**Product:** a refrigerated, glass-fronted vending machine for cans and bottles.

**Who and why**
- Operators of canteens, stations and schools. Buyers want to see the drinks, and to get one standing, not shaken, without stooping.

**Goals**
- At least 25 choices, and at least 200 cans of 66 mm when full.
- Takes cans and bottles 53 to 66 mm across, up to the half-litre bottle (65 x 215 mm, 0.55 kg).
- Buyer reaches in between 750 and 1,250 mm above the floor.
- From payment to drink in hand: 10 s at most, from any place.
- Drinks at 4 °C in a 32 °C room. Indoor use, running day and night.

**Site**
- Passes a doorway 850 mm wide and 2,100 mm high.
- Takes up 1,050 mm at most from wall to front, mains lead included.
- 300 kg at most, empty.
- Swiss 230 V, 10 A socket; 500 W at most.

**Operator**
- One person refills it from the front, with one key.
- Locked, the front holds against a 1,000 N pull at its opening edge.

**Must take**
- The operators' coin changer: 140 mm deep, 80 wide, 380 high, 24 V, MDB bus.
- Their round contactless reader: 60 mm across, 24 V, MDB bus.

**Standard**
- IEC 60335-2-75, safety of vending machines.

**Business**
- 1,000 machines a year.
- Works cost of 2,800 euros at most.
- Made by a sheet-metal cabinet maker with a small moulding shop. The press brake folds lengths up to 1,250 mm.

# The design

**How many lanes fit through a doorway**

The doorway and the 25 choices settle the layout. A lane for a 66 mm can needs about 67.5 mm inside, so a twin tray takes a pitch of 147 mm. Three twin trays and a payment column beside them make a cabinet 750 mm wide. A fourth tray would make it 897 mm, too wide for the door. Six lanes on four shelves are only 24 choices, so I need five shelves: 30 lanes. With its pusher at the back, a lane has 548 mm for drinks, which is eight cans of 66 mm, or 240 in all.

**Getting a drink to hand height unshaken**

The cheap way is to let drinks fall into a bin. But the lowest shelf stands at 484 mm and the buyer's reach starts at 750, so its drinks would have to fall upward. A lift it is, running between the glass and the trays.

An upright travels sideways on a floor rail, and a carriage climbs it. If only the foot were driven, the 0.4 mm of play in a 38 mm slider would let the top of the 1,561 mm upright lean by 0.4 / 38 x 1,561 = 16 mm. So a link shaft turns equal pinions at foot and head, in racks on a floor rail and a ceiling rail. The three rails share one extruded aluminium section with a cut rack, so one die serves them all. The hoist turns a pinion of 20 mm pitch radius at 180 rpm: 377 mm/s. Worm gears should hold both axes without current; the fast hoist is to be tested for this. Since opening the door cuts the current over the operator's hands, the hoist motor also has a spring-applied brake, 31 mm long. Without it only 8 mm would be free below this motor at the lift's lowest stop, so the carriage reaches 31 mm further down to land sooner, and the lift parks 31 mm higher.

An acetal bore on the hoist's shaft would crush at about 2.2 N m, below the motor's 2.5; the load needs an estimated 1.2. A crushed bore could drop the carriage on whoever clears a jam. So a stainless plate 6.35 mm thick, bonded to the shaft and pressed into the pinion's boss, turns this pinion. The full 2.5 N m loads the edge of the plate's flat with about 2,500 / (0.5 x 2.65 x 1.77 x 6.35) = 168 MPa, and the steel yields at about 210.

**One motor for thirty lanes**

A motor in each lane means 30 motors and their wiring on the shelves. The cost aim rules that out. Each lane has a screw and a pusher instead, and the lift carries the one motor that turns them. Its cup has a sliding floor; a crank moves this 30 mm to the tray, where a dog engages the lane's wheel.

Eight drinks of 0.55 kg at a friction of 0.4 need 17 N. Taking 20 N and a lead of 30 mm, the screw needs 20 x 30 / 2π = 95 N mm before friction, against the motor's 400. A plain M8 thread would need 52 turns, or 21 s, to feed a drink 65 mm; this lead needs about two turns. At 50 degrees it is also so steep that the filler pushes the pusher back by hand. The price is special rolling dies and a special tap for 15 starts.

**Handing over without opening the cold chamber**

A plain flap would give the buyer's hand a way to the moving lift. I use a drum with a 100 degree slot, which faces the chamber, then turns 90 degrees to the buyer. A sweep on the carriage pushes the drink by its foot onto the drum's floor. The rising carriage also lifts the insulated shutter, which falls shut after it, so the shutter needs no motor.

**Cabinet and cold**

The insulated walls are two skins of 1.21 mm galvanised steel with 28 to 38 mm of poured polyurethane between. The foam stiffens the thin sheet, which helps the mass limit. PVC strips keep the liner off the front frame. About 4.2 m² of wall at 0.8 W/m²K and 0.88 m² of double glass at 3 pass 6 x 28 = 170 W; the fan adds 25 W. A 380 W condensing unit leaves room for warm refills.

The brake's 1,250 mm rules out folded upright corners, so these are welded seams. The 1,691 mm stainless fascia stays flat between two welded tubes for the same reason.

A full shelf carries 48 x 0.55 x 9.81 = 259 N of drinks; I allow 300 N on its trays. Shelves are 1.9 mm steel, whose flat is (1.9 / 1.21)³ = 3.9 times as stiff as the shell gauge. Each ABS tray is located by two pegs 510 mm apart. From 23 to 3 °C it shrinks 0.8 mm more than the steel, so the front peg has a round hole and the rear one a slot 8 mm long.

**One key**

The payment column pulls out 400 mm on two slides. A quarter turn of its lock lifts a bar by 17 mm, and four hooks rise behind keepers. The column's edge covers three tongues on the door, so the same key secures both. If one hook takes the whole 1,000 N, its 16 x 3.42 mm neck sees about 1,000 x 11.5 / 146 = 79 MPa in bending and 18 in tension. The bar itself is worse off: the raised hook pulls 36.5 mm above its guide, which bends the 18 x 3.42 mm section with 1,000 x 36.5 / 185 = 197 MPa. DX51D has no guaranteed yield strength, so the bar must change to a grade that has, such as S350GD with 350 MPa.

**Making and buying**

At 1,000 machines a year, sheet parts are laser-cut, folded and welded, with no press tools except for the dished coin plate. Trays (15,000 a year) and pushers (30,000) clearly earn moulds, which ask for draft and even walls. The drum, port bezel and pinions are moulded too, for their shapes. Motors, condensing unit, evaporator, glass, slides, lock and payment units are bought.

**Order of assembly**

Weld and coat shell and liner apart, nest them and pour the foam. Fit feet, plinth and cooling, then braze and charge. Shelves and trays follow, then the shutter and the lift. Hang the glazed door, fixing its top hinge from inside the chamber. Last comes the pull-out, built on the bench. Then wire it, teach the lane positions and test.

**Check against the brief**

- Choices and capacity: met, 30 and 240 cans.
- Drink sizes: met. One 12 mm hole higher, the fourth shelf would have 213 mm of height, 2 mm too little for the 215 mm bottle. Where it hangs, there are 225 mm on it and on the third, and more on the others. At the port, that bottle must be leaned out over a sill about 10 mm above the drum's floor.
- Reach: met for the drink; the port's window runs from 885 to 1,119 mm. Missed for the change, whose opening runs from 592 to 640 mm: it must rise by at least 158 mm, and the chute and changer be rearranged to suit.
- 10 s: to be tested. From the parking place, the farthest lane would take 3.0 s up, 1.9 at the lane, 3.2 to the port, 2.0 for the sweep and 0.7 to close the shutter while the drum turns: about 11 s. Keeping the drink upright costs that time. So the controller sends the lift up to 1,000 mm at the first key press, coin or card; the farthest lane is then 1.7 s away (345 mm sideways at 209 mm/s) and the total 1.7 + 1.9 + 3.2 + 2.0 + 0.7 = 9.5 s, still to be timed with starts, stops and the buyer's reach. Only 0.5 s is left for these, so the sweep needs a faster motor than its 10 rpm one; 20 rpm would save 1.0 s.
- 4 °C: to be tested; the sum above has margin.
- Doorway: met, 750 mm wide (under 800 with the mains lead down its side) and 1,908 high over the aerial.
- Depth: met, 942 mm from the key rests to the lead behind.
- Mass: estimated at 262 kg, to be weighed.
- Power: met. 205 W for the compressor, 25 for the fan and about 170 for the 150 W supply make 400; I rate the machine at 400 W on a type 12 plug.
- Refilling from the front with one key: the key is met; refilling is to be tested with cans and tall bottles at the lowest left tray, because the cup parks in front of it and only 110 mm stay free between the carriage and the next shelf.
- 1,000 N pull: not shown until the lock bar's steel is changed; the door's tongues, the column's edge and the welds are to be tested.
- Changer and reader: met, both have their places and the bus.
- IEC 60335-2-75: to be tested. A door switch cuts the motors' supply. While the drum faces the chamber, a strip about 7 mm wide stays open at the port's left edge and needs the finger probe.
- Cost: not costed. The single lane motor, the shared rail section and the motorless shutter serve it.

Other weak spots remain. The hoist's motor driver may run too hot and needs its cooling tested. Drinks with sticky sides may jam or tip at the sweep, whose speed and roller height have to be settled with such drinks. R134a suits electrical parts not made for flammable gas, but several countries bar it from new coolers of this kind, the EU since 2022. So a cooling unit for a gas such as R290, and electrical parts made for it, must be chosen before release.

**To be done next**

1. Before release: try the hoist's brake and its pinion's plate with the carriage raised.
2. Before release: time the early start.
3. Before release: change the lock bar's steel, raise the change opening, and choose the sweep's faster motor and the new cooling unit with its electrical parts.

design.py (build123d, millimetres) builds the pieces and their assembly, and ends with product, the parts list, where each made piece names the folder of its shop programs. Its other words: bodies: what moves as one, the first standing still; joins: how the copies of a body hold; joints: a tree, each at 0 in the pose drawn; stops: copies that meet at the end of a range; loops: pins that close a linkage; couples: gears, screws, belts and cables; followers: pushed along until they touch; cables: drawn only; order: each copy with the way it comes from, and how far; show: about six seconds of the product at work; carries: the load of its use; yearly: how many are made in a year; spec: the ratings, loads, sizes and flows of such a product. Part 1 of 4:

FILE: design.py
"""Refrigerated glass-front drinks machine with a lift and a turning delivery port."""
from math import acos, cos, pi, radians, sin, tan

from build123d import *


# Sheet gauges
THIN, SKIN, MID, THICK, HEAVY, PLATE, SLAB = 1.21, 1.52, 1.9, 2.28, 3.42, 4.76, 6.35
WALL = 2.5  # of mouldings
DRAFT = 0.6
PILOT = 3.3  # for tapping screws 4.2
PIN = 4.2  # a self-clinching standoff M3 that serves as a crank pin or stop

# Cabinet; its pieces have their origin on the floor under the front left corner
WIDTH, BOTTOM, TOP = 750, 60, 1890
DEPTH, FRONT = 880, 46  # back and front faces
FACE, BACK = FRONT + MID, DEPTH - THIN  # the insides of front frame and back
LEFT, RIGHT, FLOOR, CEILING = 30, 560, 225, 1857  # the cold chamber
REAR, STEP, DECK, FOAM, PARTITION = 840, 230, 350, 30, 597
BREAKER = 10  # width of the plastic strip that keeps the cold liner off the front frame
FILL_HOLE, FOAM_VENTS = (295, 1000), [(x, 1865) for x in (15, 295, 580)]  # x and z on the back
SIDE_POST = (11.112, 44.45)
COLUMN_OPENING = (PARTITION, WIDTH), (285, 1795)
HATCH = (100, 490), (BOTTOM, 315)  # for the condensing unit
GRILLE_SCREWS = [(x, DEPTH, z) for x in (HATCH[0][0] - 12, HATCH[0][1] + 12) for z in (100, 280)]
FEET = [(x, y) for x in (28, WIDTH - 28) for y in (85, 835)]
FOOT_HOLE, FOOT_PLATE, FOOT_PLATE_IN = 13, 70, 13  # a square plate, set in from its foot to clear the base's bend
PLINTH_TOP, PLINTH_SCREWS = 187, (53, 716)
LOUVRE_X, LOUVRE_Z, LOUVRE_PITCH, LOUVRES = 57, 77, 18, 5
AERIAL = (624, 100, TOP)

# Cooling
UNIT = Vector(295, 530, BOTTOM + MID)
UNIT_BOLTS = [UNIT + (x, y, 0) for x in (-135, 135) for y in (-170, 170)]
UNIT_OUTLINE = ((150, 2), (120, 20), (110, 240))  # half width and height of its feet, frame and condenser
BAFFLE_Y, BAFFLE_GAP = 341, 2
PIPE_Y, PIPE_TOP, PIPE_BEND, PIPE_WALL, PIPE_LAP = 770, 270, 24, 0.8, 10
SUCTION, LIQUID = (137, 140, 9.525), (-137, 80, 7.938)  # x and z on the unit, pipe diameter
EVAPORATOR_SCREWS = [(UNIT.X + x, y, DECK) for x in (-208, 208) for y in (620, 740)]
DRAIN, PAN = (UNIT.X, 790), (220, 84, 45)
DECK_HOLES = [(UNIT.X + SUCTION[0], PIPE_Y), (UNIT.X + LIQUID[0], PIPE_Y), DRAIN]
DECK_CABLE = (520, 775)

# Door
DOOR_X, DOOR_Z, DOOR_T = (2, 578), (194, 1888), 38
MEMBER, MEMBER_BOX, MEMBER_WALL, LIP = 31, 20, 2, 2.5
TAPE, GLASS, FILM, SQUEEZE = 1, 20, 0.5, 0.9
MASK_X, MASK_Z = 83, 589
HINGE, HINGE_PIN, DOOR_SWING = (13, 13), (7.938, 16), 100
HINGE_SCREWS = [(40, 68), (125, 68)]  # driven from inside the chamber
BEAD, BEAD_Y, SIDE_BEAD_SCREWS, CROSS_BEAD_SCREWS = 9, 32, (-720, -250, 250, 720), (-170, 170)
SETTING_BLOCKS, TONGUES = (-190, 190), (450, 1040, 1630)
STAY_X, STAY_Y, STAY_Z, STAY_W, SHOULDER = 185, (25, 65), 190.6, 18, (7, 2.5)  # y of its screws in door and cabinet

# Shelves and trays; a tray's origin is the middle of its floor's front edge
SHELVES = (484, 760, 1036, 1300, 1564)
TRAY_X, TRAY_PITCH, TRAY_Y = 321, 147, 166
TRAY_W, TRAY_H, TRAY_SKIRT, TRAY_L = 139, 95, 27, 630
OVER_WALLS, DIVIDER = 144, 3  # a lane is 67.5 wide, for the 330 ml can of 66 mm
NOTCH_W, NOTCH_Z = 76, -10.5
LANE, SLOT, SLOT_W = (OVER_WALLS - DIVIDER) / 4, 24, 6.4  # middles of lane and slot, from the tray's middle
SCREW_Z, SCREW_WIRE, SCREW_FLAT, RIB_Y = -19, 7.938, 6.5, 14
SCREW_PITCH, STARTS = 2, 15  # a lead of 30 is so steep that a hand pushes the pusher back
LEAD = SCREW_PITCH * STARTS
WHEEL_D, WHEEL_Y, WHEEL_BLADE = 16, -10, (15.5, 3.5, 11)
PEG, RETAINER_Y, RETAINER_PEGS, TRAY_PEGS = 3, 10, ((10, -8), (17, -20)), (60, 570)
PEG_HOLE, PEG_SLOT = 4.4, 8  # in the shelf: the front hole places a tray, and the rear slot lets its length vary
PUSHER_W, PUSHER_Z, REACH = 46, (7, 102), 19  # the plate stands ahead of the keel, to put the last drink on the sled
KEEL, NUT, TAIL, WING = 32, 12, 58, 7.2
PUSHER_FRONT, PUSHER_ENTRY = 17, 590  # the keel's front at the slot's front end, and where it is put in
SOLE, TAG_W, TAG_Z, BLADE, BLADE_Y = (0.2, 3.2), 37, (59, 81), 1, (-2.2, 3.8)
CAN_D, CAN_H = 53, 134
POST_Y, POST_Z, POST_EDGE, POST_HOLE, POST_PITCH, POST_HOLES = 175, (440, 1682), 220, 227, 12, 100
POST_SCREWS = [(84, POST_Y, z) for z in (500, 625, 655, 1667)]
EAR_Z = -26  # a shelf's screws, from the trays' floor
DUCT_Y, DUCT_TOP, SHELF_TABS, TAB_W = 802, 1595, (-195, -65, 65, 195), 24
PUSHER_BACK = DUCT_Y - TRAY_Y - TAIL  # its tail meets the rear duct

# Lift, parked behind the mask but for the carriage's top
MODULE, PINION_TEETH, PINION_L, GEAR_W = 2, 20, 16, 8
PINION_R, TOOTH = MODULE * PINION_TEETH / 2, MODULE * pi
PINION_HEX = 25  # across the flats of the plate that turns the hoist's pinion
RAIL_W, RAIL_H, RAIL_HEAD, RAIL_FLANGE, RAIL_WALL, RACK_Y, RACK_Z = 18, 22, 28, 3, 2.5, 17, (7.5, 12.5)
RAIL_X, RAIL_Y, RAIL_L, RAIL_GAPS, RAIL_SCREWS = (LEFT + RIGHT) / 2, 110, 526, 80, (-130, 0, 130)
SLIDER_L, SLIDER_W, SLIDER_T, SLIDER_PLAY, SLIDER_HOLE = 38, 54, 3, 0.2, 22.5
SEAT = RAIL_H + SLIDER_PLAY + SLIDER_T  # a slider's back, above the rail's base
UPRIGHT_X, UPRIGHT_Z, UPRIGHT_L, UPRIGHT_GAPS, UPRIGHT_SCREWS = 38, (FLOOR + CEILING) / 2, 1561, 229, (45, 70)
HEAD_FLOAT, HEAD_SLOT = 2, 6  # the head floats under the ceiling's rail, and is set in slots
LINK_X, LINK_Y = RAIL_X - 37.5 * TOOTH, RAIL_Y + RACK_Y + PINION_R
END_SLIDER_X = LINK_X + 11
HOIST_BRAKE = 31  # length of the brake under the hoist motor
CARRIAGE_X, CARRIAGE_Y, CARRIAGE_Z, CARRIAGE_SLIDERS = UPRIGHT_X + SEAT, (63.5, 138), (-135 - HOIST_BRAKE, 180), (45, 145)
HOIST = (RAIL_Y - RACK_Y - PINION_R, -25)  # y and z of the hoist pinion, z from the cup's floor
PARK = UPRIGHT_Z - 101 * TOOTH - HOIST[1]  # height of the cup's floor
SENSORS, SENSOR_LUG = ((UPRIGHT_X, 88, 58), (69.8, 110, 37.5)), 80  # from the floor rail's base
SENSOR_SEATS = [SENSORS[0], (SENSOR_LUG + THICK, *SENSORS[1][1:])]
CHAIN_W, CHAIN_R, CHAIN_HOLES = 16, 28, (22, 34)  # cable chains
TRAVERSE_CHAIN, HOIST_CHAIN = Vector(104, 183, 64), Vector(64, 49, -72)  # their ends on the upright's foot and head
CHAIN_FLOOR_X, CHAIN_CARRIAGE_Z = 290, 22

# Cup, with z from its floor
CUP_X, CUP_Y, CUP_Z, CUP_FLOOR_Y = (100, 194), (78, 125), (42, 145), (74, 135)
GATE = Vector(191.7, CUP_Y[0] - THIN, 120)
CUP_SENSOR, SENSOR_HOLES = Vector(CARRIAGE_X + THICK, 112, 95), (-12.7, 12.7)  # the feed stops when a drink's front gets there
DOCK_CRANK, DOCK_AXIS, DOCK_DROP = 15, (100, -82), 1.5  # the sled docks so far under the lane's floor, and leaves 1 mm above it
STROKE = 2 * DOCK_CRANK
BRACKET_X, BRACKET_Y, BRACKET_Z = 163, (44, 123), (-100, -36)
DOCK_RAIL, DOCK_RAIL_L, DOCK_RAIL_H, DOCK_RAIL_HOLES = (82.5, -48), 75, 13, (-25, 0, 25)  # miniature profile rail 12
DOCK_CARRIAGE_HOLES = [(x, y) for x in (-7.5, 7.5) for y in (-10, 10)]
SLED_X = BRACKET_X + DOCK_RAIL_H
DRIVER = Vector(sum(CUP_X) / 2, 108, SCREW_Z + DOCK_DROP)  # the lane motor's face
DRIVER_HOLES, DOG_Y, DOG_D, DOG_HUB, DOG_FINGER, DOG_FLANK = 22, 5.5, 24, 11, 10.5, 30
SWEEP_PIVOT, SWEEP_Y, SWEEP_SWING, SWEEP_STOP = (170, 160), 71.5, 59, (38, 228)  # stop pin and arm as radius and angle
SWEEP_ARM, ROLLER_TUBE, ROLLER_L, ROLLER_PIN, FLANGE_X = (152, 240), (10, 5), 71, (4.762, 77), 186
HUB_D, HUB_L = 12.7, 7

# Opening to the port
TRANSFER_Y, TRANSFER_Z, HANDOVER = (62.5, 159.5), (887.5, 1125.5), 890
SHUTTER_Y, SHUTTER_Z, SHUTTER_T, SHUTTER_PAD, SHUTTER_LIFT = (56, 166), (880, 1133), 3, 6, 249
SHUTTER_TAB, SHUTTER_SPARE = HANDOVER + CARRIAGE_Z[1] - SHUTTER_LIFT, 6  # the carriage lifts it there
SHUTTER_STOPS = [(RIGHT, 66, z) for z in (SHUTTER_TAB - 4, SHUTTER_Z[1] + SHUTTER_LIFT + SHUTTER_SPARE + 4)]
GUIDE_Z, LAMP_Z = (815, 1395), (1410, 1810)
CABLE_HOLES = (195, 275), (820, 240)  # y and z in the partition, for the lift and the cooling units

# Gear motors: gearbox length, width, height and end; can and its length; shaft, across its flat, length; bush; holes; thread
TRAVERSE_MOTOR = (58, 40, 33, 18, 31.5, 52, 8, 7, 15, 13, (48, 30), 4)
HOIST_MOTOR = (58, 42, 43, 18, 42, 62 + HOIST_BRAKE, 8, 7, 15, 13, (48, 30), 4)
SMALL_MOTOR = (46, 32, 25, 14.5, 24.4, 31, 6, 5.5, 14, 10, (33, 18), 3)

# Payment column; features are (width, height, corner radius, height of the middle)
COLUMN_X, FASCIA_X, SEAM = 663, (596, 737), 0.6
STRIP_LEFT, STRIP_RIGHT, TUBE_WALL = (15.875, 31.75), (12.7, 44.45), 1.5
DISPLAY, READER_PLATE, NOTE_BLANK = (92, 33, 5, 1716), (113, 107, 6, 1567), (92, 72, 1, 1449)
COIN_PLATE, PORT, CHANGE = (66, 66, 8, 1358), (112, 234, 12, 1002), (73, 48, 2, 616)
READER_D, DISH_D, DISH_DEPTH, COIN_SLOT = 60, 38, 6, (3.2, 33)
KEYPAD_W, KEYPAD_H, KEYPAD_Z, KEYPAD_TILT, KEYPAD_DEPTH, KEY, KEY_PITCH = (80, 94), 113, 1205, 8, 15, 12, 19.2
KEYPAD_EYE = (33, -49)
LOCK_Z, LOCK_COVER_Z, LOCK_COVER_W, LOCK_NECK_W, WAVES = 407, (332, 464, 485), 66, 46, 9
BAR_X, BAR_Y, HOOKS, HOOK_H, KEEPER_Y = 599, (3.3, 21.3), (340, 760, 1300, 1720), (16, 30), 64  # the locking bar
CAM_R, CAM_Y, FORK_Y = 12, 22.2, 25.5
THROW = 2 * CAM_R * sin(radians(45))
INSIDE = 2 * SKIN  # behind fascia and backing
DISPLAY_STUDS, READER_STUDS = [(0, -27), (0, 27)], [(0, -42), (0, 42)]
KEYPAD_STUDS, PORT_STUDS = [(-53, -15), (53, -15)], [(0, -125), (0, 125)]
STUDS = [(COLUMN_X + x, z + at) for studs, at in ((DISPLAY_STUDS, DISPLAY[3]), (READER_STUDS, READER_PLATE[3]), (KEYPAD_STUDS, KEYPAD_Z), (PORT_STUDS, PORT[3])) for x, z in studs]
DRUM_Y, DRUM_R, DRUM_Z, DRUM_H, DRUM_SLOT, DRUM_PEG = 111, 60, 886, 262, 100, 40
FUNNEL, DRUM_EYE, PORT_FLOOR = 64, 28, DRUM_Z - 4
HOUSING_X, HOUSING_Y, HOUSING_Z = 599.3, (46, 172), (850, 1154)
SLIDE_Y, SLIDE_L, SLIDE_T, SLIDE_Z, SLIDE_OUT = 50, 500, 12.7, (420, 1660), 400
SLIDE_SCREWS, DRAWER_SCREWS = (40, 250, 460), (80, 290, 420)
BEARER_X, BEARER_W = WIDTH - THIN - HEAVY, 50
CHASSIS_X, CHASSIS_Z, CHASSIS_L = BEARER_X - SLIDE_T - MID, (300, 1780), 560
HOUSING_SCREWS = [(y, z) for y in (60, 158) for z in (868, 1120)]
CHANGER_Y, CHANGER_Z, CHANGER_SCREWS = 265, (852, 1232), [(265, 1190), (220, 890), (310, 890)]
COIN_CHUTE, CHANGE_CHUTE = (44.45, 25, 225), (88.9, 40, 561)  # tube, slope, length or lowest point
FLAP_PIN, FLAP_TAIL, FLAP_SWING = (INSIDE + 7, CHANGE[3] + 27), 35, 91
CASH_BOX, CASH_AT, CASH_LIP, CASH_SCREWS = (108, 103, 120), Vector(675.5, 342.5, 660), 14, [(310, 646), (375, 646)]
BOARD, BOARD_AT, STANDOFF = (160, 110), (200, 1520), 8
BOARD_PLUGS = {"supply": (-62, -42), "door": (-62, -20), **{name: (-44 + 21 * k, -42) for k, name in enumerate(("traverse", "hoist", "sweep", "drum", "dock", "lane"))},
               "sensors": (-58, 42), "lamp": (-40, 42), "changer": (-18, 42), "reader": (6, 42), "display": (28, 42), "keypad": (54, 42), "port": (62, 4)}
BOARD_HOLES = [(x, y) for x in (-75, 75) for y in (-50, 50)]
SUPPLY, THERMOSTAT, INLET, EARTH = (672, 1500), (672, 1200), (672, 400), (630, 460)  # x and z on the back
SUPPLY_SCREWS = [(SUPPLY[0] + x, SUPPLY[1] + z) for x in (-38.5, 38.5) for z in (-58.5, 58.5)]
THERMOSTAT_SCREWS = [(THERMOSTAT[0] + x, THERMOSTAT[1]) for x in (-45, 45)]
DOOR_SWITCH, PLUNGER_Z, PLUNGER_OUT = Vector(504, 65, FLOOR), 16, 8  # the shut door holds its plunger in
SWITCH_SCREWS = [DOOR_SWITCH + lug for lug in ((-21, 0, 0), (21, 0, 0))]
PLUG, PLUG_TILT = (729, -12, 1162), 8

X, Y, Z = Vector(1, 0, 0), Vector(0, 1, 0), Vector(0, 0, 1)
CUT = Mode.SUBTRACT
UP = (Align.CENTER, Align.CENTER, Align.MIN)


def block(x, y, z, mode=Mode.ADD):
    """A box between two values on each axis."""
    with Locations((min(x), min(y), min(z))):
        Box(abs(x[1] - x[0]), abs(y[1] - y[0]), abs(z[1] - z[0]), align=Align.MIN, mode=mode)


def holes(points, axis, d, reach=6):
    """Round holes that reach so far to both sides of each point."""
    with Locations(*[Plane(point, z_dir=axis) for point in points]):
        Cylinder(d / 2, 2 * reach, mode=CUT)


def pins(points, axis, d, length, mode=Mode.ADD):
    with Locations(*[Plane(point, z_dir=axis) for point in points]):
        Cylinder(d / 2, length, align=UP, mode=mode)


def folded(axis, span, t, *points):
    """Sheet folded about an axis with an inside radius of t. The points trace one face, and the metal lies to their left."""
    line = [Vector(point) for point in points]
    left = [Z.cross(b - a).normalized() for a, b in zip(line, line[1:])]
    other = [p + (m + n) * (t / (1 + m.dot(n))) for p, m, n in zip(line, left[:1] + left, left + left[-1:])]
    plane = {"x": Plane.YZ.offset(min(span)), "y": Plane.XZ.offset(-max(span)), "z": Plane.XY.offset(min(span))}[axis]
    with BuildPart() as sheet:
        with BuildSketch(plane) as section:
            Polygon(*line, *other[::-1], align=None)
            for p, q, m, n in zip(line[1:], other[1:], left, left[1:]):
                for corner, radius in zip((q, p) if m.cross(n).Z > 0 else (p, q), (t, 2 * t)):
                    fillet(section.vertices().sort_by_distance(corner)[0], radius)
        extrude(amount=abs(span[1] - span[0]), dir=plane.z_dir)
    return sheet.part


def tapered(x, y, z, rounded=0):
    """A block with draft that narrows from z[0] to z[1]."""
    with BuildPart() as part:
        with BuildSketch(Plane((sum(x) / 2, sum(y) / 2, z[0]), X, Z if z[1] > z[0] else -Z)) as foot:
            Rectangle(abs(x[1] - x[0]), abs(y[1] - y[0]))
            if rounded:
                fillet(foot.vertices(), rounded)
        extrude(amount=abs(z[1] - z[0]), taper=DRAFT)
    return part.part


def stop_slot(centre, radius, start, sweep, peg):
    """An arc slot whose ends stop a peg after the given sweep."""
    with BuildSketch() as slot:
        with BuildLine(mode=Mode.PRIVATE) as path:
            spare = 0.25 / radius * 180 / pi
            CenterArc(centre, radius, start + spare, sweep - 2 * spare)
        SlotArc(path.wire(), peg + 0.5)
    return slot.sketch


def flatted(d, across):
    """Section of a shaft or bore with a flat toward +x."""
    with BuildSketch() as section:
        Circle(d / 2)
        with Locations((across, 0)):
            Rectangle(d, d, mode=CUT)
    return section.sketch


def motor_holes(motor):
    length, end, (along, across) = motor[0], motor[3], motor[10]
    return [(end - length / 2 + x * along / 2, y * across / 2, 0) for x in (-1, 1) for y in (-1, 1)]


def motor_seat(plane, motor):
    """Cuts the bush and screw holes of a gear motor."""
    holes([plane.origin], plane.z_dir, motor[9] + 1)
    holes([plane.from_local_coords(p) for p in motor_holes(motor)], plane.z_dir, motor[11] + 0.4)


TRAVERSE_SEAT = Plane((LINK_X, LINK_Y, SEAT + THICK), -X, -Z)
HOIST_SEAT = Plane((CARRIAGE_X + THICK, *HOIST), Z, -X)
SWEEP_SEAT = Plane((SWEEP_PIVOT[0], CARRIAGE_Y[0], SWEEP_PIVOT[1]), X, Y)
DOCK_SEAT = Plane((BRACKET_X - THICK, *DOCK_AXIS), Y, X)
DRUM_SEAT = Plane((COLUMN_X, DRUM_Y, HOUSING_Z[1]), -X, -Z)
DRIVER_SCREWS = [DRIVER + (X * DRIVER_HOLES / 2).rotate(Axis.Y, 45 + 90 * k) for k in range(4)]
PORT_SENSOR = Vector(COLUMN_X, DRUM_Y - DRUM_EYE, HOUSING_Z[1])
CHAIN_ENDS = [Plane((CHAIN_FLOOR_X, TRAVERSE_CHAIN.Y + CHAIN_W / 2, FLOOR), Y, Z), Plane(TRAVERSE_CHAIN, -Z, Y),  # on floor, foot, head and carriage
              Plane(HOIST_CHAIN, X, -Y), Plane((HOIST_CHAIN.X + 2 * CHAIN_R, HOIST_CHAIN.Y, CHAIN_CARRIAGE_Z), X, -Y)]
CHAIN_SCREWS = [[end.from_local_coords((0, y)) for y in CHAIN_HOLES] for end in CHAIN_ENDS]


# Cabinet. Upright corners are welded seams
def make_side():
    with BuildPart() as side:
        block((0, THIN), (FRONT, DEPTH), (BOTTOM, TOP))
    return side.part


def make_top():
    with BuildPart() as top:
        add(folded("y", (FACE, BACK), THIN, (WIDTH - THIN, TOP - 20), (WIDTH - THIN, TOP), (THIN, TOP), (THIN, TOP - 20)))
        holes([(x, y, TOP) for x, y in HINGE_SCREWS], Z, 5.5)
        holes([AERIAL], Z, 12.5)
    return top.part


def make_base():
    with BuildPart() as base:
        add(folded("y", (FACE, BACK), MID, (THIN, BOTTOM + 25), (THIN, BOTTOM), (WIDTH - THIN, BOTTOM), (WIDTH - THIN, BOTTOM + 25)))
        holes([(x, y, BOTTOM) for x, y in FEET], Z, FOOT_HOLE)
        holes(UNIT_BOLTS, Z, 9)
    return base.part


def make_foot_plate():
    """Welded all round in a corner of the base, it spreads a foot's load to the walls"""
    with BuildPart() as plate:
        with BuildSketch():
            with Locations((FOOT_PLATE_IN, 0)):
                RectangleRounded(FOOT_PLATE, FOOT_PLATE, 5)
            Circle(FOOT_HOLE / 2, mode=CUT)
        extrude(amount=PLATE)
    return plate.part


def make_front_frame():
    with BuildPart() as frame:
        block((THIN, WIDTH - THIN), (FRONT, FACE), (BOTTOM, TOP))
        for x, z in (((LEFT - BREAKER, RIGHT + BREAKER), (FLOOR - BREAKER, CEILING + BREAKER)), COLUMN_OPENING,
                     ((70, 700), (LOUVRE_Z, PLINTH_TOP - 12)), ((STAY_X - 35, STAY_X + 13), (STAY_Z - 2, STAY_Z + 3))):
            block(x, (FRONT, FACE), z, CUT)
    return frame.part


def make_back():
    with BuildPart() as back:
        block((THIN, WIDTH - THIN), (BACK, DEPTH), (BOTTOM, TOP))
        block(HATCH[0], (BACK, DEPTH), HATCH[1], CUT)
        holes(GRILLE_SCREWS, Y, PILOT)
        holes([(x, BACK, z) for x, z in SUPPLY_SCREWS + THERMOSTAT_SCREWS], Y, 3.4)
        holes([(EARTH[0], BACK, EARTH[1])], Y, 4)
        holes([(FILL_HOLE[0], BACK, FILL_HOLE[1])], Y, 25)
        holes([(x, BACK, z) for x, z in FOAM_VENTS], Y, 2)
        with BuildSketch(Plane.XZ.offset(-DEPTH)):
            with Locations(INLET):
                Rectangle(27.5, 47)
            with Locations((SUPPLY[0], 1760), (SUPPLY[0], 250)):  # vents of the column
                with GridLocations(1, 12, 1, 5):
                    SlotOverall(90, 4)
        extrude(amount=THIN, mode=CUT)
    return back.part


def make_rear_grille():
    with BuildPart() as grille:
        with BuildSketch(Plane.XZ.offset(-DEPTH)):
            with Locations((sum(HATCH[0]) / 2, BOTTOM + 135)):
                Rectangle(440, 270)
                with GridLocations(75, 12, 5, 19):
                    SlotOverall(65, 6, mode=CUT)
        extrude(amount=-THIN)
        holes(GRILLE_SCREWS, Y, 4.5)
    return grille.part

def chamber_wall(x, back, top, steps, opening=True):
    """A flat wall of the chamber, with the opening to the port and the cable hole."""
    with BuildPart() as wall:
        with BuildSketch(Plane.YZ.offset(x)):
            Polygon(*steps, (back, top), (FACE, top), align=None)
        extrude(amount=THIN, dir=X)
        if opening:
            block((x, x + THIN), *[(low - 0.2, high + 0.2) for low, high in SLEEVE], CUT)
            holes([(x, *CABLE_HOLES[0])], X, 20)
    return wall.part


LINER_STEPS = [(FACE, FLOOR - THIN), (STEP + THIN, FLOOR - THIN), (STEP + THIN, DECK - THIN), (REAR + THIN, DECK - THIN)]
UNDERBODY = [(FACE, FLOOR - FOAM), (STEP + FOAM, FLOOR - FOAM), (STEP + FOAM, DECK - FOAM), (BACK, DECK - FOAM)]
SLEEVE = [(low - WALL, high + WALL) for low, high in (TRANSFER_Y, TRANSFER_Z)]


def make_liner_left():
    return chamber_wall(LEFT - THIN, REAR + THIN, CEILING + THIN, LINER_STEPS, opening=False)


def make_liner_right():
    with BuildPart() as wall:
        add(chamber_wall(RIGHT, REAR + THIN, CEILING + THIN, LINER_STEPS))
        holes(SHUTTER_STOPS, X, PILOT)
    return wall.part

def make_partition():
    with BuildPart() as partition:
        add(chamber_wall(PARTITION - THIN, BACK, TOP - THIN, [(FACE, BOTTOM + MID), (BACK, BOTTOM + MID)]))
        holes([(PARTITION, *CABLE_HOLES[1])], X, 20)
    return partition.part


def make_liner_floor():
    with BuildPart() as floor:
        add(folded("x", (LEFT, RIGHT), THIN, (REAR + THIN, DECK), (STEP, DECK), (STEP, FLOOR), (FACE, FLOOR)))
        holes([(RAIL_X + x, RAIL_Y, FLOOR) for x in RAIL_SCREWS] + EVAPORATOR_SCREWS + SWITCH_SCREWS + CHAIN_SCREWS[0], Z, PILOT)
        holes([(x, y, DECK) for x, y in DECK_HOLES], Z, 16)
        holes([(*DECK_CABLE, DECK)], Z, 20)
    return floor.part


def make_liner_back():
    with BuildPart() as back:
        add(folded("x", (LEFT, RIGHT), THIN, (FACE, CEILING), (REAR, CEILING), (REAR, DECK)))
        holes([(RAIL_X - x, RAIL_Y, CEILING) for x in RAIL_SCREWS], Z, PILOT)
        holes([(x, y, CEILING) for x, y in HINGE_SCREWS], Z, 12)
    return back.part


def make_underbody():
    with BuildPart() as underbody:
        add(folded("x", (THIN, PARTITION - THIN), THIN, *reversed(UNDERBODY)))
        holes([(x, y, DECK - FOAM) for x, y in DECK_HOLES], Z, 16)
        holes([(*DECK_CABLE, DECK - FOAM)], Z, 20)
        holes([(STAY_X, STAY_Y[1], FLOOR - FOAM)], Z, 7)
    return underbody.part


def mitred(length, outline, hollow=None):
    """A member of a frame, along x with its outer edge at z = 0."""
    with BuildPart() as member:
        with BuildSketch(Plane.YZ):
            Polygon(*outline, align=None)
            if hollow:
                Polygon(*hollow, align=None, mode=CUT)
        extrude(amount=length / 2, both=True)
        for end in (-1, 1):
            split(bisect_by=Plane((end * length / 2, 0, 0), z_dir=(-end, 0, -1)))
    return member.part


def frame_places(x, y, z):
    """Of the left, right, lower and upper member of a frame."""
    return [Plane((x[0], y, sum(z) / 2), -Z, X).location, Plane((x[1], y, sum(z) / 2), Z, -X).location,
            Pos(sum(x) / 2, y, z[0]), Plane((sum(x) / 2, y, z[1]), -X, -Z).location]


BREAKER_SECTION = [(0, 0), (8, 0), (8, MID), (MID, MID), (MID, BREAKER - THIN - MID), (12, BREAKER - THIN - MID),
                   (12, BREAKER - THIN), (MID, BREAKER - THIN), (MID, BREAKER), (0, BREAKER)]
BREAKER_L = CEILING - FLOOR + 2 * BREAKER, RIGHT - LEFT + 2 * BREAKER
BREAKERS = frame_places((LEFT - BREAKER, RIGHT + BREAKER), FRONT, (FLOOR - BREAKER, CEILING + BREAKER))


def make_side_breaker():
    return mitred(BREAKER_L[0], BREAKER_SECTION)


def make_cross_breaker():
    return mitred(BREAKER_L[1], BREAKER_SECTION)


# Sleeve and shutter are drawn on the wall, with z toward the column
def transfer_room(y, z):
    return tapered(y, z, (0, RIGHT - PARTITION))


def make_transfer_sleeve():
    """Lines the opening through the insulation; its sill falls toward the drum."""
    return transfer_room(*SLEEVE) - transfer_room(TRANSFER_Y, TRANSFER_Z)


def make_shutter():
    """The rising carriage lifts it by the tab on its leg, and it falls shut."""
    (front, rear), (low, top) = (SHUTTER_Y[0] + 0.3, SHUTTER_Y[1] - 0.3), SHUTTER_Z
    with BuildPart() as shutter:
        with BuildSketch():
            Polygon((front, SHUTTER_TAB), (front + 15, SHUTTER_TAB), (front + 15, low - 12), (front + 27, low), (rear, low), (rear, top), (front, top), align=None)
        extrude(amount=-SHUTTER_T, taper=DRAFT)
        add(tapered((front + 6, front + 14), (SHUTTER_TAB + 0.1, SHUTTER_TAB + 3), (-1, -15)))
    return shutter.part


def make_shutter_pad():
    with BuildPart() as pad:
        block(TRANSFER_Y, TRANSFER_Z, (0, -SHUTTER_PAD))
    return pad.part


GUIDE_SECTION = [(0, 0), (0, 8), (-2, 8), (-2, 2), (-5.5, 2), (-5.5, -5), (-3.5, -5), (-3.5, 0)]


def make_shutter_guide():
    with BuildPart() as guide:
        with BuildSketch():
            Polygon(*GUIDE_SECTION, align=None)
        extrude(amount=(GUIDE_Z[1] - GUIDE_Z[0]) / 2, both=True)
    return guide.part


def make_insulation():
    """Poured through the back; cores in the foaming jig keep the passages open."""
    with BuildPart() as foam:
        with BuildSketch(Plane.YZ.offset(THIN)):
            Polygon(*UNDERBODY, (BACK, TOP - THIN), (FACE, TOP - THIN), align=None)
        extrude(amount=PARTITION - 2 * THIN, dir=X)
        with BuildSketch(Plane.YZ.offset(LEFT - THIN)):
            Polygon(*LINER_STEPS, (REAR + THIN, CEILING + THIN), (FACE, CEILING + THIN), align=None)
        extrude(amount=RIGHT - LEFT + 2 * THIN, dir=X, mode=CUT)
        add([make_top(), make_underbody(), make_liner_floor(), Plane.YZ.offset(PARTITION) * transfer_room(*SLEEVE)], mode=CUT)
        add([place * mitred(BREAKER_L[k // 2], BREAKER_SECTION) for k, place in enumerate(BREAKERS)], mode=CUT)
        block((0, 2 * THIN), (FACE, BACK), (TOP - 20, TOP), CUT)
        holes([(x, y, DECK - FOAM / 2) for x, y in DECK_HOLES], Z, 16, FOAM)
        holes([(*DECK_CABLE, DECK - FOAM / 2)], Z, 24, FOAM)
        holes([(RIGHT, *CABLE_HOLES[0])], X, 24, 2 * FOAM)
        holes(EVAPORATOR_SCREWS + SWITCH_SCREWS + CHAIN_SCREWS[0] + [(RAIL_X + x, RAIL_Y, z) for x in RAIL_SCREWS for z in (FLOOR, CEILING)], Z, 5, 10)
        holes(SHUTTER_STOPS, X, 5, 11)
        holes([(x, y, TOP) for x, y in HINGE_SCREWS], Z, 14, TOP - CEILING)
        holes([(STAY_X, STAY_Y[1], FLOOR - FOAM)], Z, 8, 13)
        holes([(FILL_HOLE[0], BACK, FILL_HOLE[1])], Y, 28, 13)
    return foam.part


def make_plinth():
    with BuildPart() as plinth:
        add(folded("x", (44, WIDTH - 5), THIN, (FRONT - 1, PLINTH_TOP), (0, PLINTH_TOP), (0, BOTTOM + 5)))
        add(folded("x", (5, WIDTH - 5), THIN, (0, PLINTH_TOP - 4), (0, BOTTOM), (FRONT, BOTTOM)))
        add(folded("z", (BOTTOM + 4, PLINTH_TOP - 4), THIN, (1, FRONT), (1, 0), (WIDTH - 1, 0), (WIDTH - 1, FRONT)))
        block((5, 42), (0, THIN), (BOTTOM + 5, PLINTH_TOP))
        block((LOUVRE_X, WIDTH - LOUVRE_X), (0, THIN), (LOUVRE_Z, LOUVRE_Z + LOUVRES * LOUVRE_PITCH), CUT)
        holes([(x, 20, PLINTH_TOP) for x in PLINTH_SCREWS], Z, 4.5)
    return plinth.part


def make_louvre(lip=0):
    half = WIDTH / 2 - LOUVRE_X + 12
    return folded("x", (-half, half), THIN, (14, 22), (0, 8), (0, -lip))


def make_bottom_louvre():
    with BuildPart() as louvre:
        add(make_louvre(lip=4))
        holes([(side * (WIDTH / 2 - LOUVRE_X - 2.5), 0, 2.5) for side in (-1, 1)], Y, 4)  # drains
    return louvre.part


def make_plinth_bracket():
    with BuildPart() as bracket:
        add(folded("x", (-8, 8), MID, (0, -30), (0, 0), (-35, 0)))
        holes([(0, 20 - FRONT, 0)], Z, PILOT)
    return bracket.part


def make_bottom_hinge():
    seat = DOOR_Z[0] - 1
    with BuildPart() as hinge:
        add(folded("x", (3, 42), PLATE, (FRONT, seat - 70), (FRONT, seat), (2, seat)))
        holes([(*HINGE, seat)], Z, 8)
    return hinge.part


def make_top_hinge():
    with BuildPart() as hinge:
        with BuildSketch(Plane.XY.offset(TOP)) as outline:
            Polygon((3, 2), (90, 2), (90, FRONT), (147, FRONT), (147, 90), (3, 90), align=None)
            fillet(outline.vertices(), 4)
        extrude(amount=PLATE)
        holes([(*HINGE, TOP)], Z, 8)
        holes([(x, y, TOP) for x, y in HINGE_SCREWS], Z, 5)
    return hinge.part


def make_hinge_pin():
    with BuildPart() as pin:
        pins([(0, 0, 0)], Z, *HINGE_PIN)
    return pin.part


def make_keeper():
    with BuildPart() as keeper:
        block((0, SLAB), (FACE, KEEPER_Y), (0, 40))
    return keeper.part


SIDE_POST_L = SLIDE_Z[1] - SLIDE_Z[0] - BEARER_W


def make_side_post():
    """Stiffens the right side's free edge between the slides"""
    return tube(*SIDE_POST, SIDE_POST_L)


def make_slide_bearer():
    with BuildPart() as bearer:
        block((0, HEAVY), (0, BACK - SLIDE_Y - 5), (-BEARER_W / 2, BEARER_W / 2))
        holes([(0, y, 0) for y in SLIDE_SCREWS], X, 4)
    return bearer.part


# Door; a member lies along x with its outer edge at z = 0
MEMBER_SECTION = [(0, 0), (DOOR_T, 0), (DOOR_T, MEMBER_BOX), (LIP, MEMBER_BOX), (LIP, MEMBER), (0, MEMBER)]
MEMBER_HOLLOW = [(LIP, MEMBER_WALL), (DOOR_T - MEMBER_WALL, MEMBER_WALL), (DOOR_T - MEMBER_WALL, MEMBER_BOX - MEMBER_WALL), (LIP, MEMBER_BOX - MEMBER_WALL)]
DOOR_W, DOOR_H = DOOR_X[1] - DOOR_X[0], DOOR_Z[1] - DOOR_Z[0]
DOOR = Vector(sum(DOOR_X) / 2, 0, sum(DOOR_Z) / 2)
BUSH_X = DOOR.X - HINGE[0]


def make_door_stile(length=DOOR_H, screws=SIDE_BEAD_SCREWS):
    with BuildPart() as member:
        add(mitred(length, MEMBER_SECTION, MEMBER_HOLLOW))
        holes([(x, BEAD_Y, MEMBER_BOX) for x in screws], Z, PILOT)
    return member.part


def make_door_sill():
    with BuildPart() as sill:
        add(make_door_stile(DOOR_W, CROSS_BEAD_SCREWS))
        holes([(-BUSH_X, HINGE[1], 0)], Z, 10, MEMBER_WALL)
        holes([(STAY_X - DOOR.X, STAY_Y[0], 0)], Z, 7)
    return sill.part


def make_door_head():
    with BuildPart() as head:
        add(make_door_stile(DOOR_W, CROSS_BEAD_SCREWS))
        holes([(BUSH_X, HINGE[1], 0)], Z, 10, MEMBER_WALL)
    return head.part


GLASS_BACK = LIP + TAPE + GLASS
BEAD_SECTION = [(y, MEMBER_BOX + z) for y, z in ((GLASS_BACK, 0), (DOOR_T, 0), (DOOR_T, WALL), (GLASS_BACK + WALL, WALL), (GLASS_BACK + WALL, BEAD), (GLASS_BACK, BEAD))]
BEAD_L = DOOR_H - 2 * MEMBER_BOX, DOOR_W - 2 * (MEMBER_BOX + BEAD)


def make_side_bead(length=BEAD_L[0], screws=SIDE_BEAD_SCREWS):
    with BuildPart() as bead:
        with BuildSketch(Plane.YZ):
            Polygon(*BEAD_SECTION, align=None)
        extrude(amount=length / 2, both=True)
        holes([(x, BEAD_Y, MEMBER_BOX) for x in screws], Z, 4.5)
    return bead.part


def make_cross_bead():
    return make_side_bead(BEAD_L[1], CROSS_BEAD_SCREWS)


STAY_ENDS = [Vector(STAY_X, y) - HINGE for y in STAY_Y]
STAY_REACH = (STAY_ENDS[0].rotate(Axis.Z, -DOOR_SWING) - STAY_ENDS[1]).length


def make_stay():
    """Hangs under the door, and the end of its slot stops it"""
    near, far = STAY_Y[1] - STAY_Y[0] - 2, STAY_REACH - 0.15
    with BuildPart() as stay:
        with BuildSketch():
            SlotCenterPoint((0, far / 2 + 2), (0, far + 4), STAY_W)
            SlotCenterPoint((0, (near + far) / 2), (0, far), SHOULDER[0] + 0.3, mode=CUT)
            Circle(SHOULDER[0] / 2 + 0.1, mode=CUT)
        extrude(amount=MID)
    return stay.part


def make_door_tongue():
    with BuildPart() as tongue:
        block((0, 14), (0, HEAVY), (-60, 60))
    return tongue.part


def door_ring(inset, width, y):
    """A pane, or a border of the given width, that stands back from the door's outline."""
    with BuildPart() as ring:
        with BuildSketch(Plane.XZ.offset(-y[1])):
            Rectangle(DOOR_W - 2 * inset, DOOR_H - 2 * inset)
            if width:
                Rectangle(DOOR_W - 2 * (inset + width), DOOR_H - 2 * (inset + width), mode=CUT)
        extrude(amount=y[1] - y[0])
    return ring.part


def make_mask():
    y = (GLASS_BACK, GLASS_BACK + FILM)
    with BuildPart() as mask:
        add(door_ring(MEMBER_BOX + BEAD + 0.5, 0, y))
        block((MASK_X - DOOR.X, DOOR_W), y, (MASK_Z - DOOR.Z, DOOR_H), CUT)
    return mask.part


# Shelving; a post's origin is its inner front edge on the floor
POST_HOLES_Z = [SHELVES[0] + EAR_Z + k * POST_PITCH for k in range(-1, POST_HOLES - 1)]


def make_left_post():
    with BuildPart() as post:
        add(folded("z", POST_Z, THIN, (-24, 0), (0, 0), (0, 12)))
        holes([(POST_EDGE - POST_HOLE, 0, z) for z in POST_HOLES_Z], Y, PILOT)
        holes([(x - TRAY_X + POST_EDGE, 0, z) for x, _, z in POST_SCREWS], Y, 4.5)
    return post.part


def make_right_post():
    wall = RIGHT - TRAY_X - POST_EDGE
    with BuildPart() as post:
        add(folded("z", POST_Z, THIN, (0, 12), (0, 0), (wall, 0), (wall, 34)))
        holes([(POST_HOLE - POST_EDGE, 0, z) for z in POST_HOLES_Z], Y, PILOT)
    return post.part


def make_side_duct():
    with BuildPart() as duct:
        add(folded("z", POST_Z, THIN, (LEFT, POST_Y + 30), (LEFT, POST_Y + THIN), (90, POST_Y + THIN)))
        holes(POST_SCREWS, Y, PILOT)
    return duct.part


def make_rear_duct():
    with BuildPart() as duct:
        add(folded("z", (DECK + 2, DUCT_TOP), THIN, (RIGHT, DUCT_Y - 22), (RIGHT, DUCT_Y + THIN), (LEFT, DUCT_Y + THIN), (LEFT, DUCT_Y - 22)))
        with BuildSketch(Plane.XZ.offset(-DUCT_Y)):
            with Locations(*[(TRAY_X + x, z - TRAY_SKIRT - MID + 1.2) for x in SHELF_TABS for z in SHELVES]):
                Rectangle(TAB_W + 1, 2.4)
            with Locations(*[(TRAY_X, z - 48) for z in SHELVES[1:]], (UNIT.X, DECK + 36), (UNIT.X, DECK + 64)):  # air outlets under the shelves, and the fan's inlet
                with GridLocations(70, 14, 6, 2):
                    SlotOverall(60, 8)
        extrude(amount=-THIN, mode=CUT)
    return duct.part


def make_shelf():
    """Its origin is that of the middle tray."""
    half, top, front, rear = POST_EDGE - 1, -TRAY_SKIRT, POST_Y - MID - TRAY_Y, DUCT_Y - TRAY_Y - 0.5
    with BuildPart() as shelf:
        add(folded("y", (front + 20, rear), MID, (half, top - 20), (half, top), (-half, top), (-half, top - 20)))
        add(folded("x", (6 - half, half - 6), MID, (rear, top), (front, top), (front, top - 12)))
        for side in (-1, 1):  # ears
            block((0, side * (POST_HOLE + 7)), (front, front + MID), (top - 12, top - 5))
            block((side * (POST_HOLE - 7), side * (POST_HOLE + 7)), (front, front + MID), (top - 12, EAR_Z + 7))
        for x in SHELF_TABS:
            block((x - TAB_W / 2, x + TAB_W / 2), (rear, rear + 10), (top - MID, top))
        holes([(side * POST_HOLE, front, EAR_Z) for side in (-1, 1)], Y, 4.5)
        holes([(k * TRAY_PITCH, TRAY_PEGS[0], top) for k in (-1, 0, 1)], Z, PEG_HOLE)
        with BuildSketch(Plane.XY.offset(top)):
            with Locations(*[(k * TRAY_PITCH, TRAY_PEGS[1]) for k in (-1, 0, 1)]):
                SlotOverall(PEG_SLOT, PEG_HOLE, rotation=90)
        extrude(amount=-MID, mode=CUT)
    return shelf.part


def make_tray():
    half, outer, start = TRAY_W / 2, OVER_WALLS / 2, RETAINER_Y + 5
    with BuildPart() as tray:
        add(tapered((-half, half), (0, TRAY_L), (0, -TRAY_SKIRT)))
        add(tapered((-outer, outer), (start, TRAY_L), (0, -WALL)))  # ledges for the outer walls
        add(tapered((WALL - half, half - WALL), (WALL, TRAY_L - WALL), (-TRAY_SKIRT, -WALL)), mode=CUT)
        for x, y in ((-2 * LANE, start), (0, 0), (2 * LANE, start)):  # the walls, each with a chamfered corner
            wall = tapered((x - DIVIDER / 2, x + DIVIDER / 2), (y, TRAY_L), (0, TRAY_H))
            add(wall.split(Plane((0, y, TRAY_H - 12), z_dir=(0, 1, -3))))
        add(tapered((-NOTCH_W / 2, NOTCH_W / 2), (-5, RIB_Y), (-TRAY_SKIRT, NOTCH_Z)), mode=CUT)
        add(tapered((1 - half, half - 1), (RIB_Y, RIB_Y + WALL), (-1, -TRAY_SKIRT)))  # carries the wheels
        add(tapered((-1.1, 1.1), (RIB_Y + 1, TRAY_L - 1), (-1, -TRAY_SKIRT)))
        add(tapered((-1.8, 1.8), (3.5, 6.8), (-1, -TRAY_SKIRT - 7)))  # finger tab
        with Locations(*[Location((0, y, -1), (180, 0, 0)) for y in TRAY_PEGS]):
            Cone(2.3, 1.95, TRAY_SKIRT + 3, align=UP)
        for x in (-SLOT, SLOT):
            block((x - SLOT_W / 2, x + SLOT_W / 2), (PUSHER_FRONT, PUSHER_ENTRY + KEEL + 0.5), (-WALL, 0), CUT)
            block((x - WING - 0.3, x + WING + 0.3), (PUSHER_ENTRY - 0.5, PUSHER_ENTRY + NUT + 0.5), (-WALL, 0), CUT)  # lets the pusher's nut and wings in
        for axis, d, points in TRAY_BORES:
            holes(points, axis, d, 4)
    return tray.part


TRAY_BORES = [*[(way, 8.2, [(x, y, SCREW_Z) for x in (-SLOT, SLOT)]) for way, y in ((-Y, RIB_Y + 1), (Y, TRAY_L))],
              *[(X * side, PEG + 0.1, [(side * TRAY_W / 2, RETAINER_Y + y, z) for y, z in RETAINER_PEGS]) for side in (-1, 1)]]


def make_pusher(side, cored=False):
    """Drawn with z to the front and y up; its origin lies on the lane's floor, over the front of the nut."""
    middle = side * (LANE - SLOT)
    with BuildPart() as pusher:
        for x in (middle - 14, middle + 14):  # gussets
            add(tapered((x - 1.3, x + 1.3), (1, 80), (REACH, 2 - TAIL)))
        with BuildSketch(Plane.YZ):
            Polygon((1, 0), (1, 2 - TAIL), (3, 2 - TAIL), (75, REACH - WALL), (75, REACH), (PUSHER_Z[0], REACH), (SOLE[1], 0), align=None)
        extrude(amount=PUSHER_W, both=True, mode=Mode.INTERSECT)
        with BuildSketch(Plane.XY.offset(REACH)):
            with Locations((middle, sum(PUSHER_Z) / 2)):
                RectangleRounded(PUSHER_W, PUSHER_Z[1] - PUSHER_Z[0], 3)
            with Locations((middle, PUSHER_Z[1] - 6)):
                Circle(2, mode=CUT)
        extrude(amount=-WALL)
        add(tapered((middle - 20, middle + 20), SOLE, (0, -TAIL)))  # the sole's tail and the wings keep the nut from cocking
        add(tapered((-WING, WING), (-2 * WALL - 0.2, -WALL - 0.2), (0, 2 - NUT)))
        add(tapered((-3, 3), (SCREW_Z + 5, 2), (0, -KEEL)))  # keel
        add(tapered((-1.5, 1.5), (SCREW_Z + 8, -1.5), (-KEEL, -WALL)), mode=CUT)
        with Locations(Location((0, SCREW_Z), (180, 0, 0))):  # nut
            Cone(6.5, 6.3, NUT, align=UP)
            if cored:  # as it leaves the mould
                Cone(2.7, 2.9, NUT, align=UP, mode=CUT)
            else:
                Cylinder(4, NUT, align=UP, mode=CUT)
    return pusher.part


SCREW_Y = WHEEL_Y + WHEEL_BLADE[2] + WALL
SCREW_L, SCREW_THREAD, SCREW_HEAD, FLAT_L = TRAY_L + 1.2 - SCREW_Y, TRAY_L - 12, (11, 2.5), RIB_Y - SCREW_Y


def make_lane_screw():
    with BuildPart() as screw:
        pins([(0, 0, 0)], Z, 8, SCREW_THREAD)
        pins([(0, 0, 0)], Z, SCREW_WIRE, SCREW_L)
        pins([(0, 0, SCREW_L)], Z, *SCREW_HEAD)
        block((SCREW_FLAT - 4, 4), (-4, 4), (0, FLAT_L), CUT)
    return screw.part

def gear_section(module, teeth):
    """Involute teeth of 20 degrees, with a backlash of 0.15 module and one tooth toward +x."""
    pitch, angle = module * teeth / 2, radians(20)
    base, tip, root = pitch * cos(angle), pitch + module, pitch - 1.25 * module

    def flank(r):
        roll = acos(min(base / r, 1))
        half = (pi / 2 - 0.15) / teeth + tan(angle) - angle - tan(roll) + roll
        return r * cos(half), r * sin(half)

    with BuildSketch() as tooth:
        with BuildLine():
            Polyline((root - 0.2, 0), flank(root - 0.2), flank(base))
            ThreePointArc(flank(base), flank((base + tip) / 2), flank(tip))
            Polyline(flank(tip), (flank(tip)[0], 0), (root - 0.2, 0))
        make_face()
        mirror(about=Plane.XZ)
    with BuildSketch() as section:
        Circle(root)
        with PolarLocations(0, teeth):
            add(tooth.sketch)
    return section.sketch

def make_pinion():
    """Cored out to a web, with a hub and a tight, flatted bore"""
    hub, rim = 14, PINION_R - 1.25 * MODULE - WALL
    with BuildPart() as pinion:
        extrude(gear_section(MODULE, PINION_TEETH), GEAR_W)
        with BuildSketch(Plane.XY.offset(GEAR_W)):
            Circle(rim)
            Circle(hub / 2, mode=CUT)
        extrude(amount=WALL - GEAR_W, taper=1, mode=CUT)
        with Locations((0, 0, GEAR_W)):
            Cone(hub / 2, hub / 2 - 0.1, PINION_L - GEAR_W, align=UP)
        extrude(flatted(7.95, 6.95), PINION_L, mode=CUT)
    return pinion.part


def make_hoist_pinion():
    """Its boss holds the plate that takes the torque, which would crush an acetal bore"""
    seat, boss = PINION_L - SLAB, 17
    with BuildPart() as pinion:
        extrude(gear_section(MODULE, PINION_TEETH), GEAR_W)
        with Locations((0, 0, GEAR_W)):
            Cone(boss, boss - 0.1, PINION_L - GEAR_W, align=UP)
        with BuildSketch(Plane.XY.offset(seat)):
            Circle(PINION_HEX / 2 - 0.5)
            Circle(7, mode=CUT)
        extrude(amount=WALL - seat, taper=1, mode=CUT)
        with BuildSketch(Plane.XY.offset(seat)):
            RegularPolygon(PINION_HEX / 2, 6, major_radius=False)
        extrude(amount=SLAB + 1, mode=CUT)
        extrude(flatted(7.95, 6.95), PINION_L, mode=CUT)
    return pinion.part


def make_pinion_plate():
    with BuildPart() as plate:
        with BuildSketch():
            RegularPolygon(PINION_HEX / 2, 6, major_radius=False)
            add(flatted(8, 7), mode=CUT)
        extrude(amount=SLAB)
    return plate.part


def ridged(dog, top):
    """Gives a dog a ridge along x at its tip, which turns the other dog aside as they meet."""
    for side in (-1, 1):
        dog = dog.split(Plane((0, side * 0.3, top), z_dir=(0, -side, -1)))
    return dog


def tight_bore(d, across, start, depth):
    """A flatted bore from z = start upward, with a tapered mouth and a grip 8 long."""
    section = Pos(0, 0, start + depth - 8) * flatted(d, across)
    with BuildPart() as bore:
        extrude(section, 8)
        extrude(section, 8 - depth, taper=-1)
    return bore.part


def make_lane_wheel():
    """Drawn from the disc's face, with the blade that the lift's dog turns toward +z."""
    (width, thickness, length), tight, back = WHEEL_BLADE, 0.08, 0.1 - WALL - FLAT_L
    with BuildPart() as wheel:
        add(ridged(tapered((-width / 2, width / 2), (-thickness / 2, thickness / 2), (0, length)), length))
        with Locations(Rot(180, 0, 0)):
            Cone(WHEEL_D / 2, WHEEL_D / 2 - 0.05, WALL, align=UP)
            Cone(6.3, 6.15, -back - 0.5, align=UP)
        pins([(0, 0, back)], Z, 10.4, 1)  # thrust ring
        add(tight_bore(8 - tight, SCREW_FLAT - tight, back, -back - WALL), mode=CUT)
    return wheel.part


def make_lane_dog():
    """Two fingers whose flanks lie flat on a wheel's blade, drawn from the disc's face"""
    flank = [(x, (x * sin(radians(DOG_FLANK)) - WHEEL_BLADE[1] / 2) / cos(radians(DOG_FLANK))) for x in (4.5, 11)]
    with BuildPart() as dog:
        with BuildSketch() as finger:
            Polygon(*[(x, -y) for x, y in flank], *flank[::-1], align=None)
        with PolarLocations(0, 2):
            add(ridged(extrude(finger.sketch, DOG_FINGER, taper=DRAFT, mode=Mode.PRIVATE), DOG_FINGER))
        with Locations(Rot(180, 0, 0)):
            Cone(DOG_D / 2, DOG_D / 2 - 0.05, 3, align=UP)
            Cone(5.6, 5.45, DOG_HUB, align=UP)
        add(tight_bore(5.95, 5.45, -DOG_HUB, DOG_HUB), mode=CUT)
    return dog.part


def make_retainer(side):
    """A price tag holder on a blade that twists. Drawn with z toward the lane and y up, from the tray's outer face."""
    front, rear = BLADE_Y
    with BuildPart() as retainer:
        with BuildSketch():
            Polygon(*[(side * y, z) for y, z in ((front, TAG_Z[1]), (rear, TAG_Z[1]), (rear, -3), (20.5, -3), (20.5, -24), (front, -24))], align=None)
        extrude(amount=BLADE, dir=-Z)
        add(tapered((side * front, side * -0.1), TAG_Z, (0, TAG_W - BLADE)))
        pins([(side * y, z, 0) for y, z in RETAINER_PEGS], Z, PEG, 2.6)
        add(tag_window(side, 3), mode=CUT)
    return retainer.part


def tag_window(side, reach):
    """The recess for the price tag and the slot under it."""
    with BuildPart() as window:
        block((side * -1.6, side * -reach), (TAG_Z[0] + 6, TAG_Z[1] - 2), (2, TAG_W - 4))
        block((0, side * -reach), (TAG_Z[0] + 2, TAG_Z[0] + 4), (4, 27))
    return window.part


# Lift; a rail lies along x on z = 0 with its rack toward +y
RAIL_SECTION = [(-RAIL_W / 2, 0), (RAIL_W / 2, 0), (RAIL_W / 2, RACK_Z[0]), (RACK_Y + MODULE, RACK_Z[0]), (RACK_Y + MODULE, RACK_Z[1]), (RAIL_W / 2, RACK_Z[1]),
                *[(y / 2, z) for y, z in ((RAIL_W, RAIL_H - RAIL_FLANGE), (RAIL_HEAD, RAIL_H - RAIL_FLANGE), (RAIL_HEAD, RAIL_H))],
                *[(-y / 2, z) for y, z in ((RAIL_HEAD, RAIL_H), (RAIL_HEAD, RAIL_H - RAIL_FLANGE), (RAIL_W, RAIL_H - RAIL_FLANGE))]]
RAIL_HOLLOW = [(y * (RAIL_W / 2 - RAIL_WALL), z) for y, z in ((-1, RAIL_WALL), (1, RAIL_WALL), (1, RAIL_H - RAIL_FLANGE), (-1, RAIL_H - RAIL_FLANGE))]
UPRIGHT_HOLES = [(end * (CEILING - UPRIGHT_Z - z), 0, 0) for end in (-1, 1) for z in UPRIGHT_SCREWS]


def rack_rail(length, gaps):
    slope = MODULE * tan(radians(20))
    with BuildPart() as rail:
        with BuildSketch(Plane.YZ):
            Polygon(*RAIL_SECTION, align=None)
            Polygon(*RAIL_HOLLOW, align=None, mode=CUT)
        extrude(amount=length / 2, both=True)
        with BuildSketch(Plane((0, RACK_Y, RACK_Z[0]))):
            with GridLocations(TOOTH, 1, gaps, 1):
                Polygon(*[(x * (TOOTH / 4 + y * slope), y * MODULE) for x, y in ((-1, -1.25), (1, -1.25), (1, 1), (-1, 1))], align=None)
        extrude(amount=RACK_Z[1] - RACK_Z[0], mode=CUT)
    return rail.part


def make_guide_rail():
    with BuildPart() as rail:
        add(rack_rail(RAIL_L, RAIL_GAPS))
        holes([(x, 0, 0) for x in RAIL_SCREWS], Z, 4.5)
        holes([(x, 0, RAIL_H) for x in RAIL_SCREWS], Z, 9)
    return rail.part


def make_upright():
    with BuildPart() as upright:
        add(rack_rail(UPRIGHT_L, UPRIGHT_GAPS))
        holes(UPRIGHT_HOLES, Z, 4)
    return upright.part


def slider_windows():
    inner, outer, under = RAIL_W / 2 + 1, RAIL_HEAD / 2 + SLIDER_PLAY, RAIL_H - RAIL_FLANGE - SLIDER_PLAY
    with BuildPart() as windows:
        for x in (-1, 1):
            for y in (-1, 1):
                add(tapered((x * 7, x * (SLIDER_L / 2 + 1)), (y * (inner - 0.3), y * (outer + 0.06)), (SEAT, under)))
    return windows.part


def make_slider():
    inner, outer, under = RAIL_W / 2 + 1, RAIL_HEAD / 2 + SLIDER_PLAY + WALL, RAIL_H - RAIL_FLANGE - SLIDER_PLAY
    with BuildPart() as slider:
        block((-SLIDER_L / 2, SLIDER_L / 2), (-SLIDER_W / 2, SLIDER_W / 2), (SEAT - SLIDER_T, SEAT))
        for x in (-1, 1):
            for y in (-1, 1):  # four claws round the rail's head
                add(tapered((x * 7.3, x * SLIDER_L / 2), (y * inner, y * outer), (SEAT - SLIDER_T, under - WALL)))
        add(slider_windows(), mode=CUT)
        holes([(0, y * SLIDER_HOLE, SEAT) for y in (-1, 1)], Z, 4.3)
    return slider.part


def make_head_slider():
    """It has cheeks and no claws, so the ceiling's height may vary."""
    inner = RAIL_HEAD / 2 + SLIDER_PLAY
    with BuildPart() as slider:
        block((-SLIDER_L / 2, SLIDER_L / 2), (-SLIDER_W / 2, SLIDER_W / 2), (SEAT - SLIDER_T, SEAT))
        for y in (-1, 1):
            add(tapered((-SLIDER_L / 2, SLIDER_L / 2), (y * inner, y * (inner + WALL)), (SEAT - SLIDER_T, RAIL_H - RAIL_FLANGE - 2 * HEAD_FLOAT - 1)))
        holes([(0, y * SLIDER_HOLE, SEAT) for y in (-1, 1)], Z, 4.3)
    return slider.part
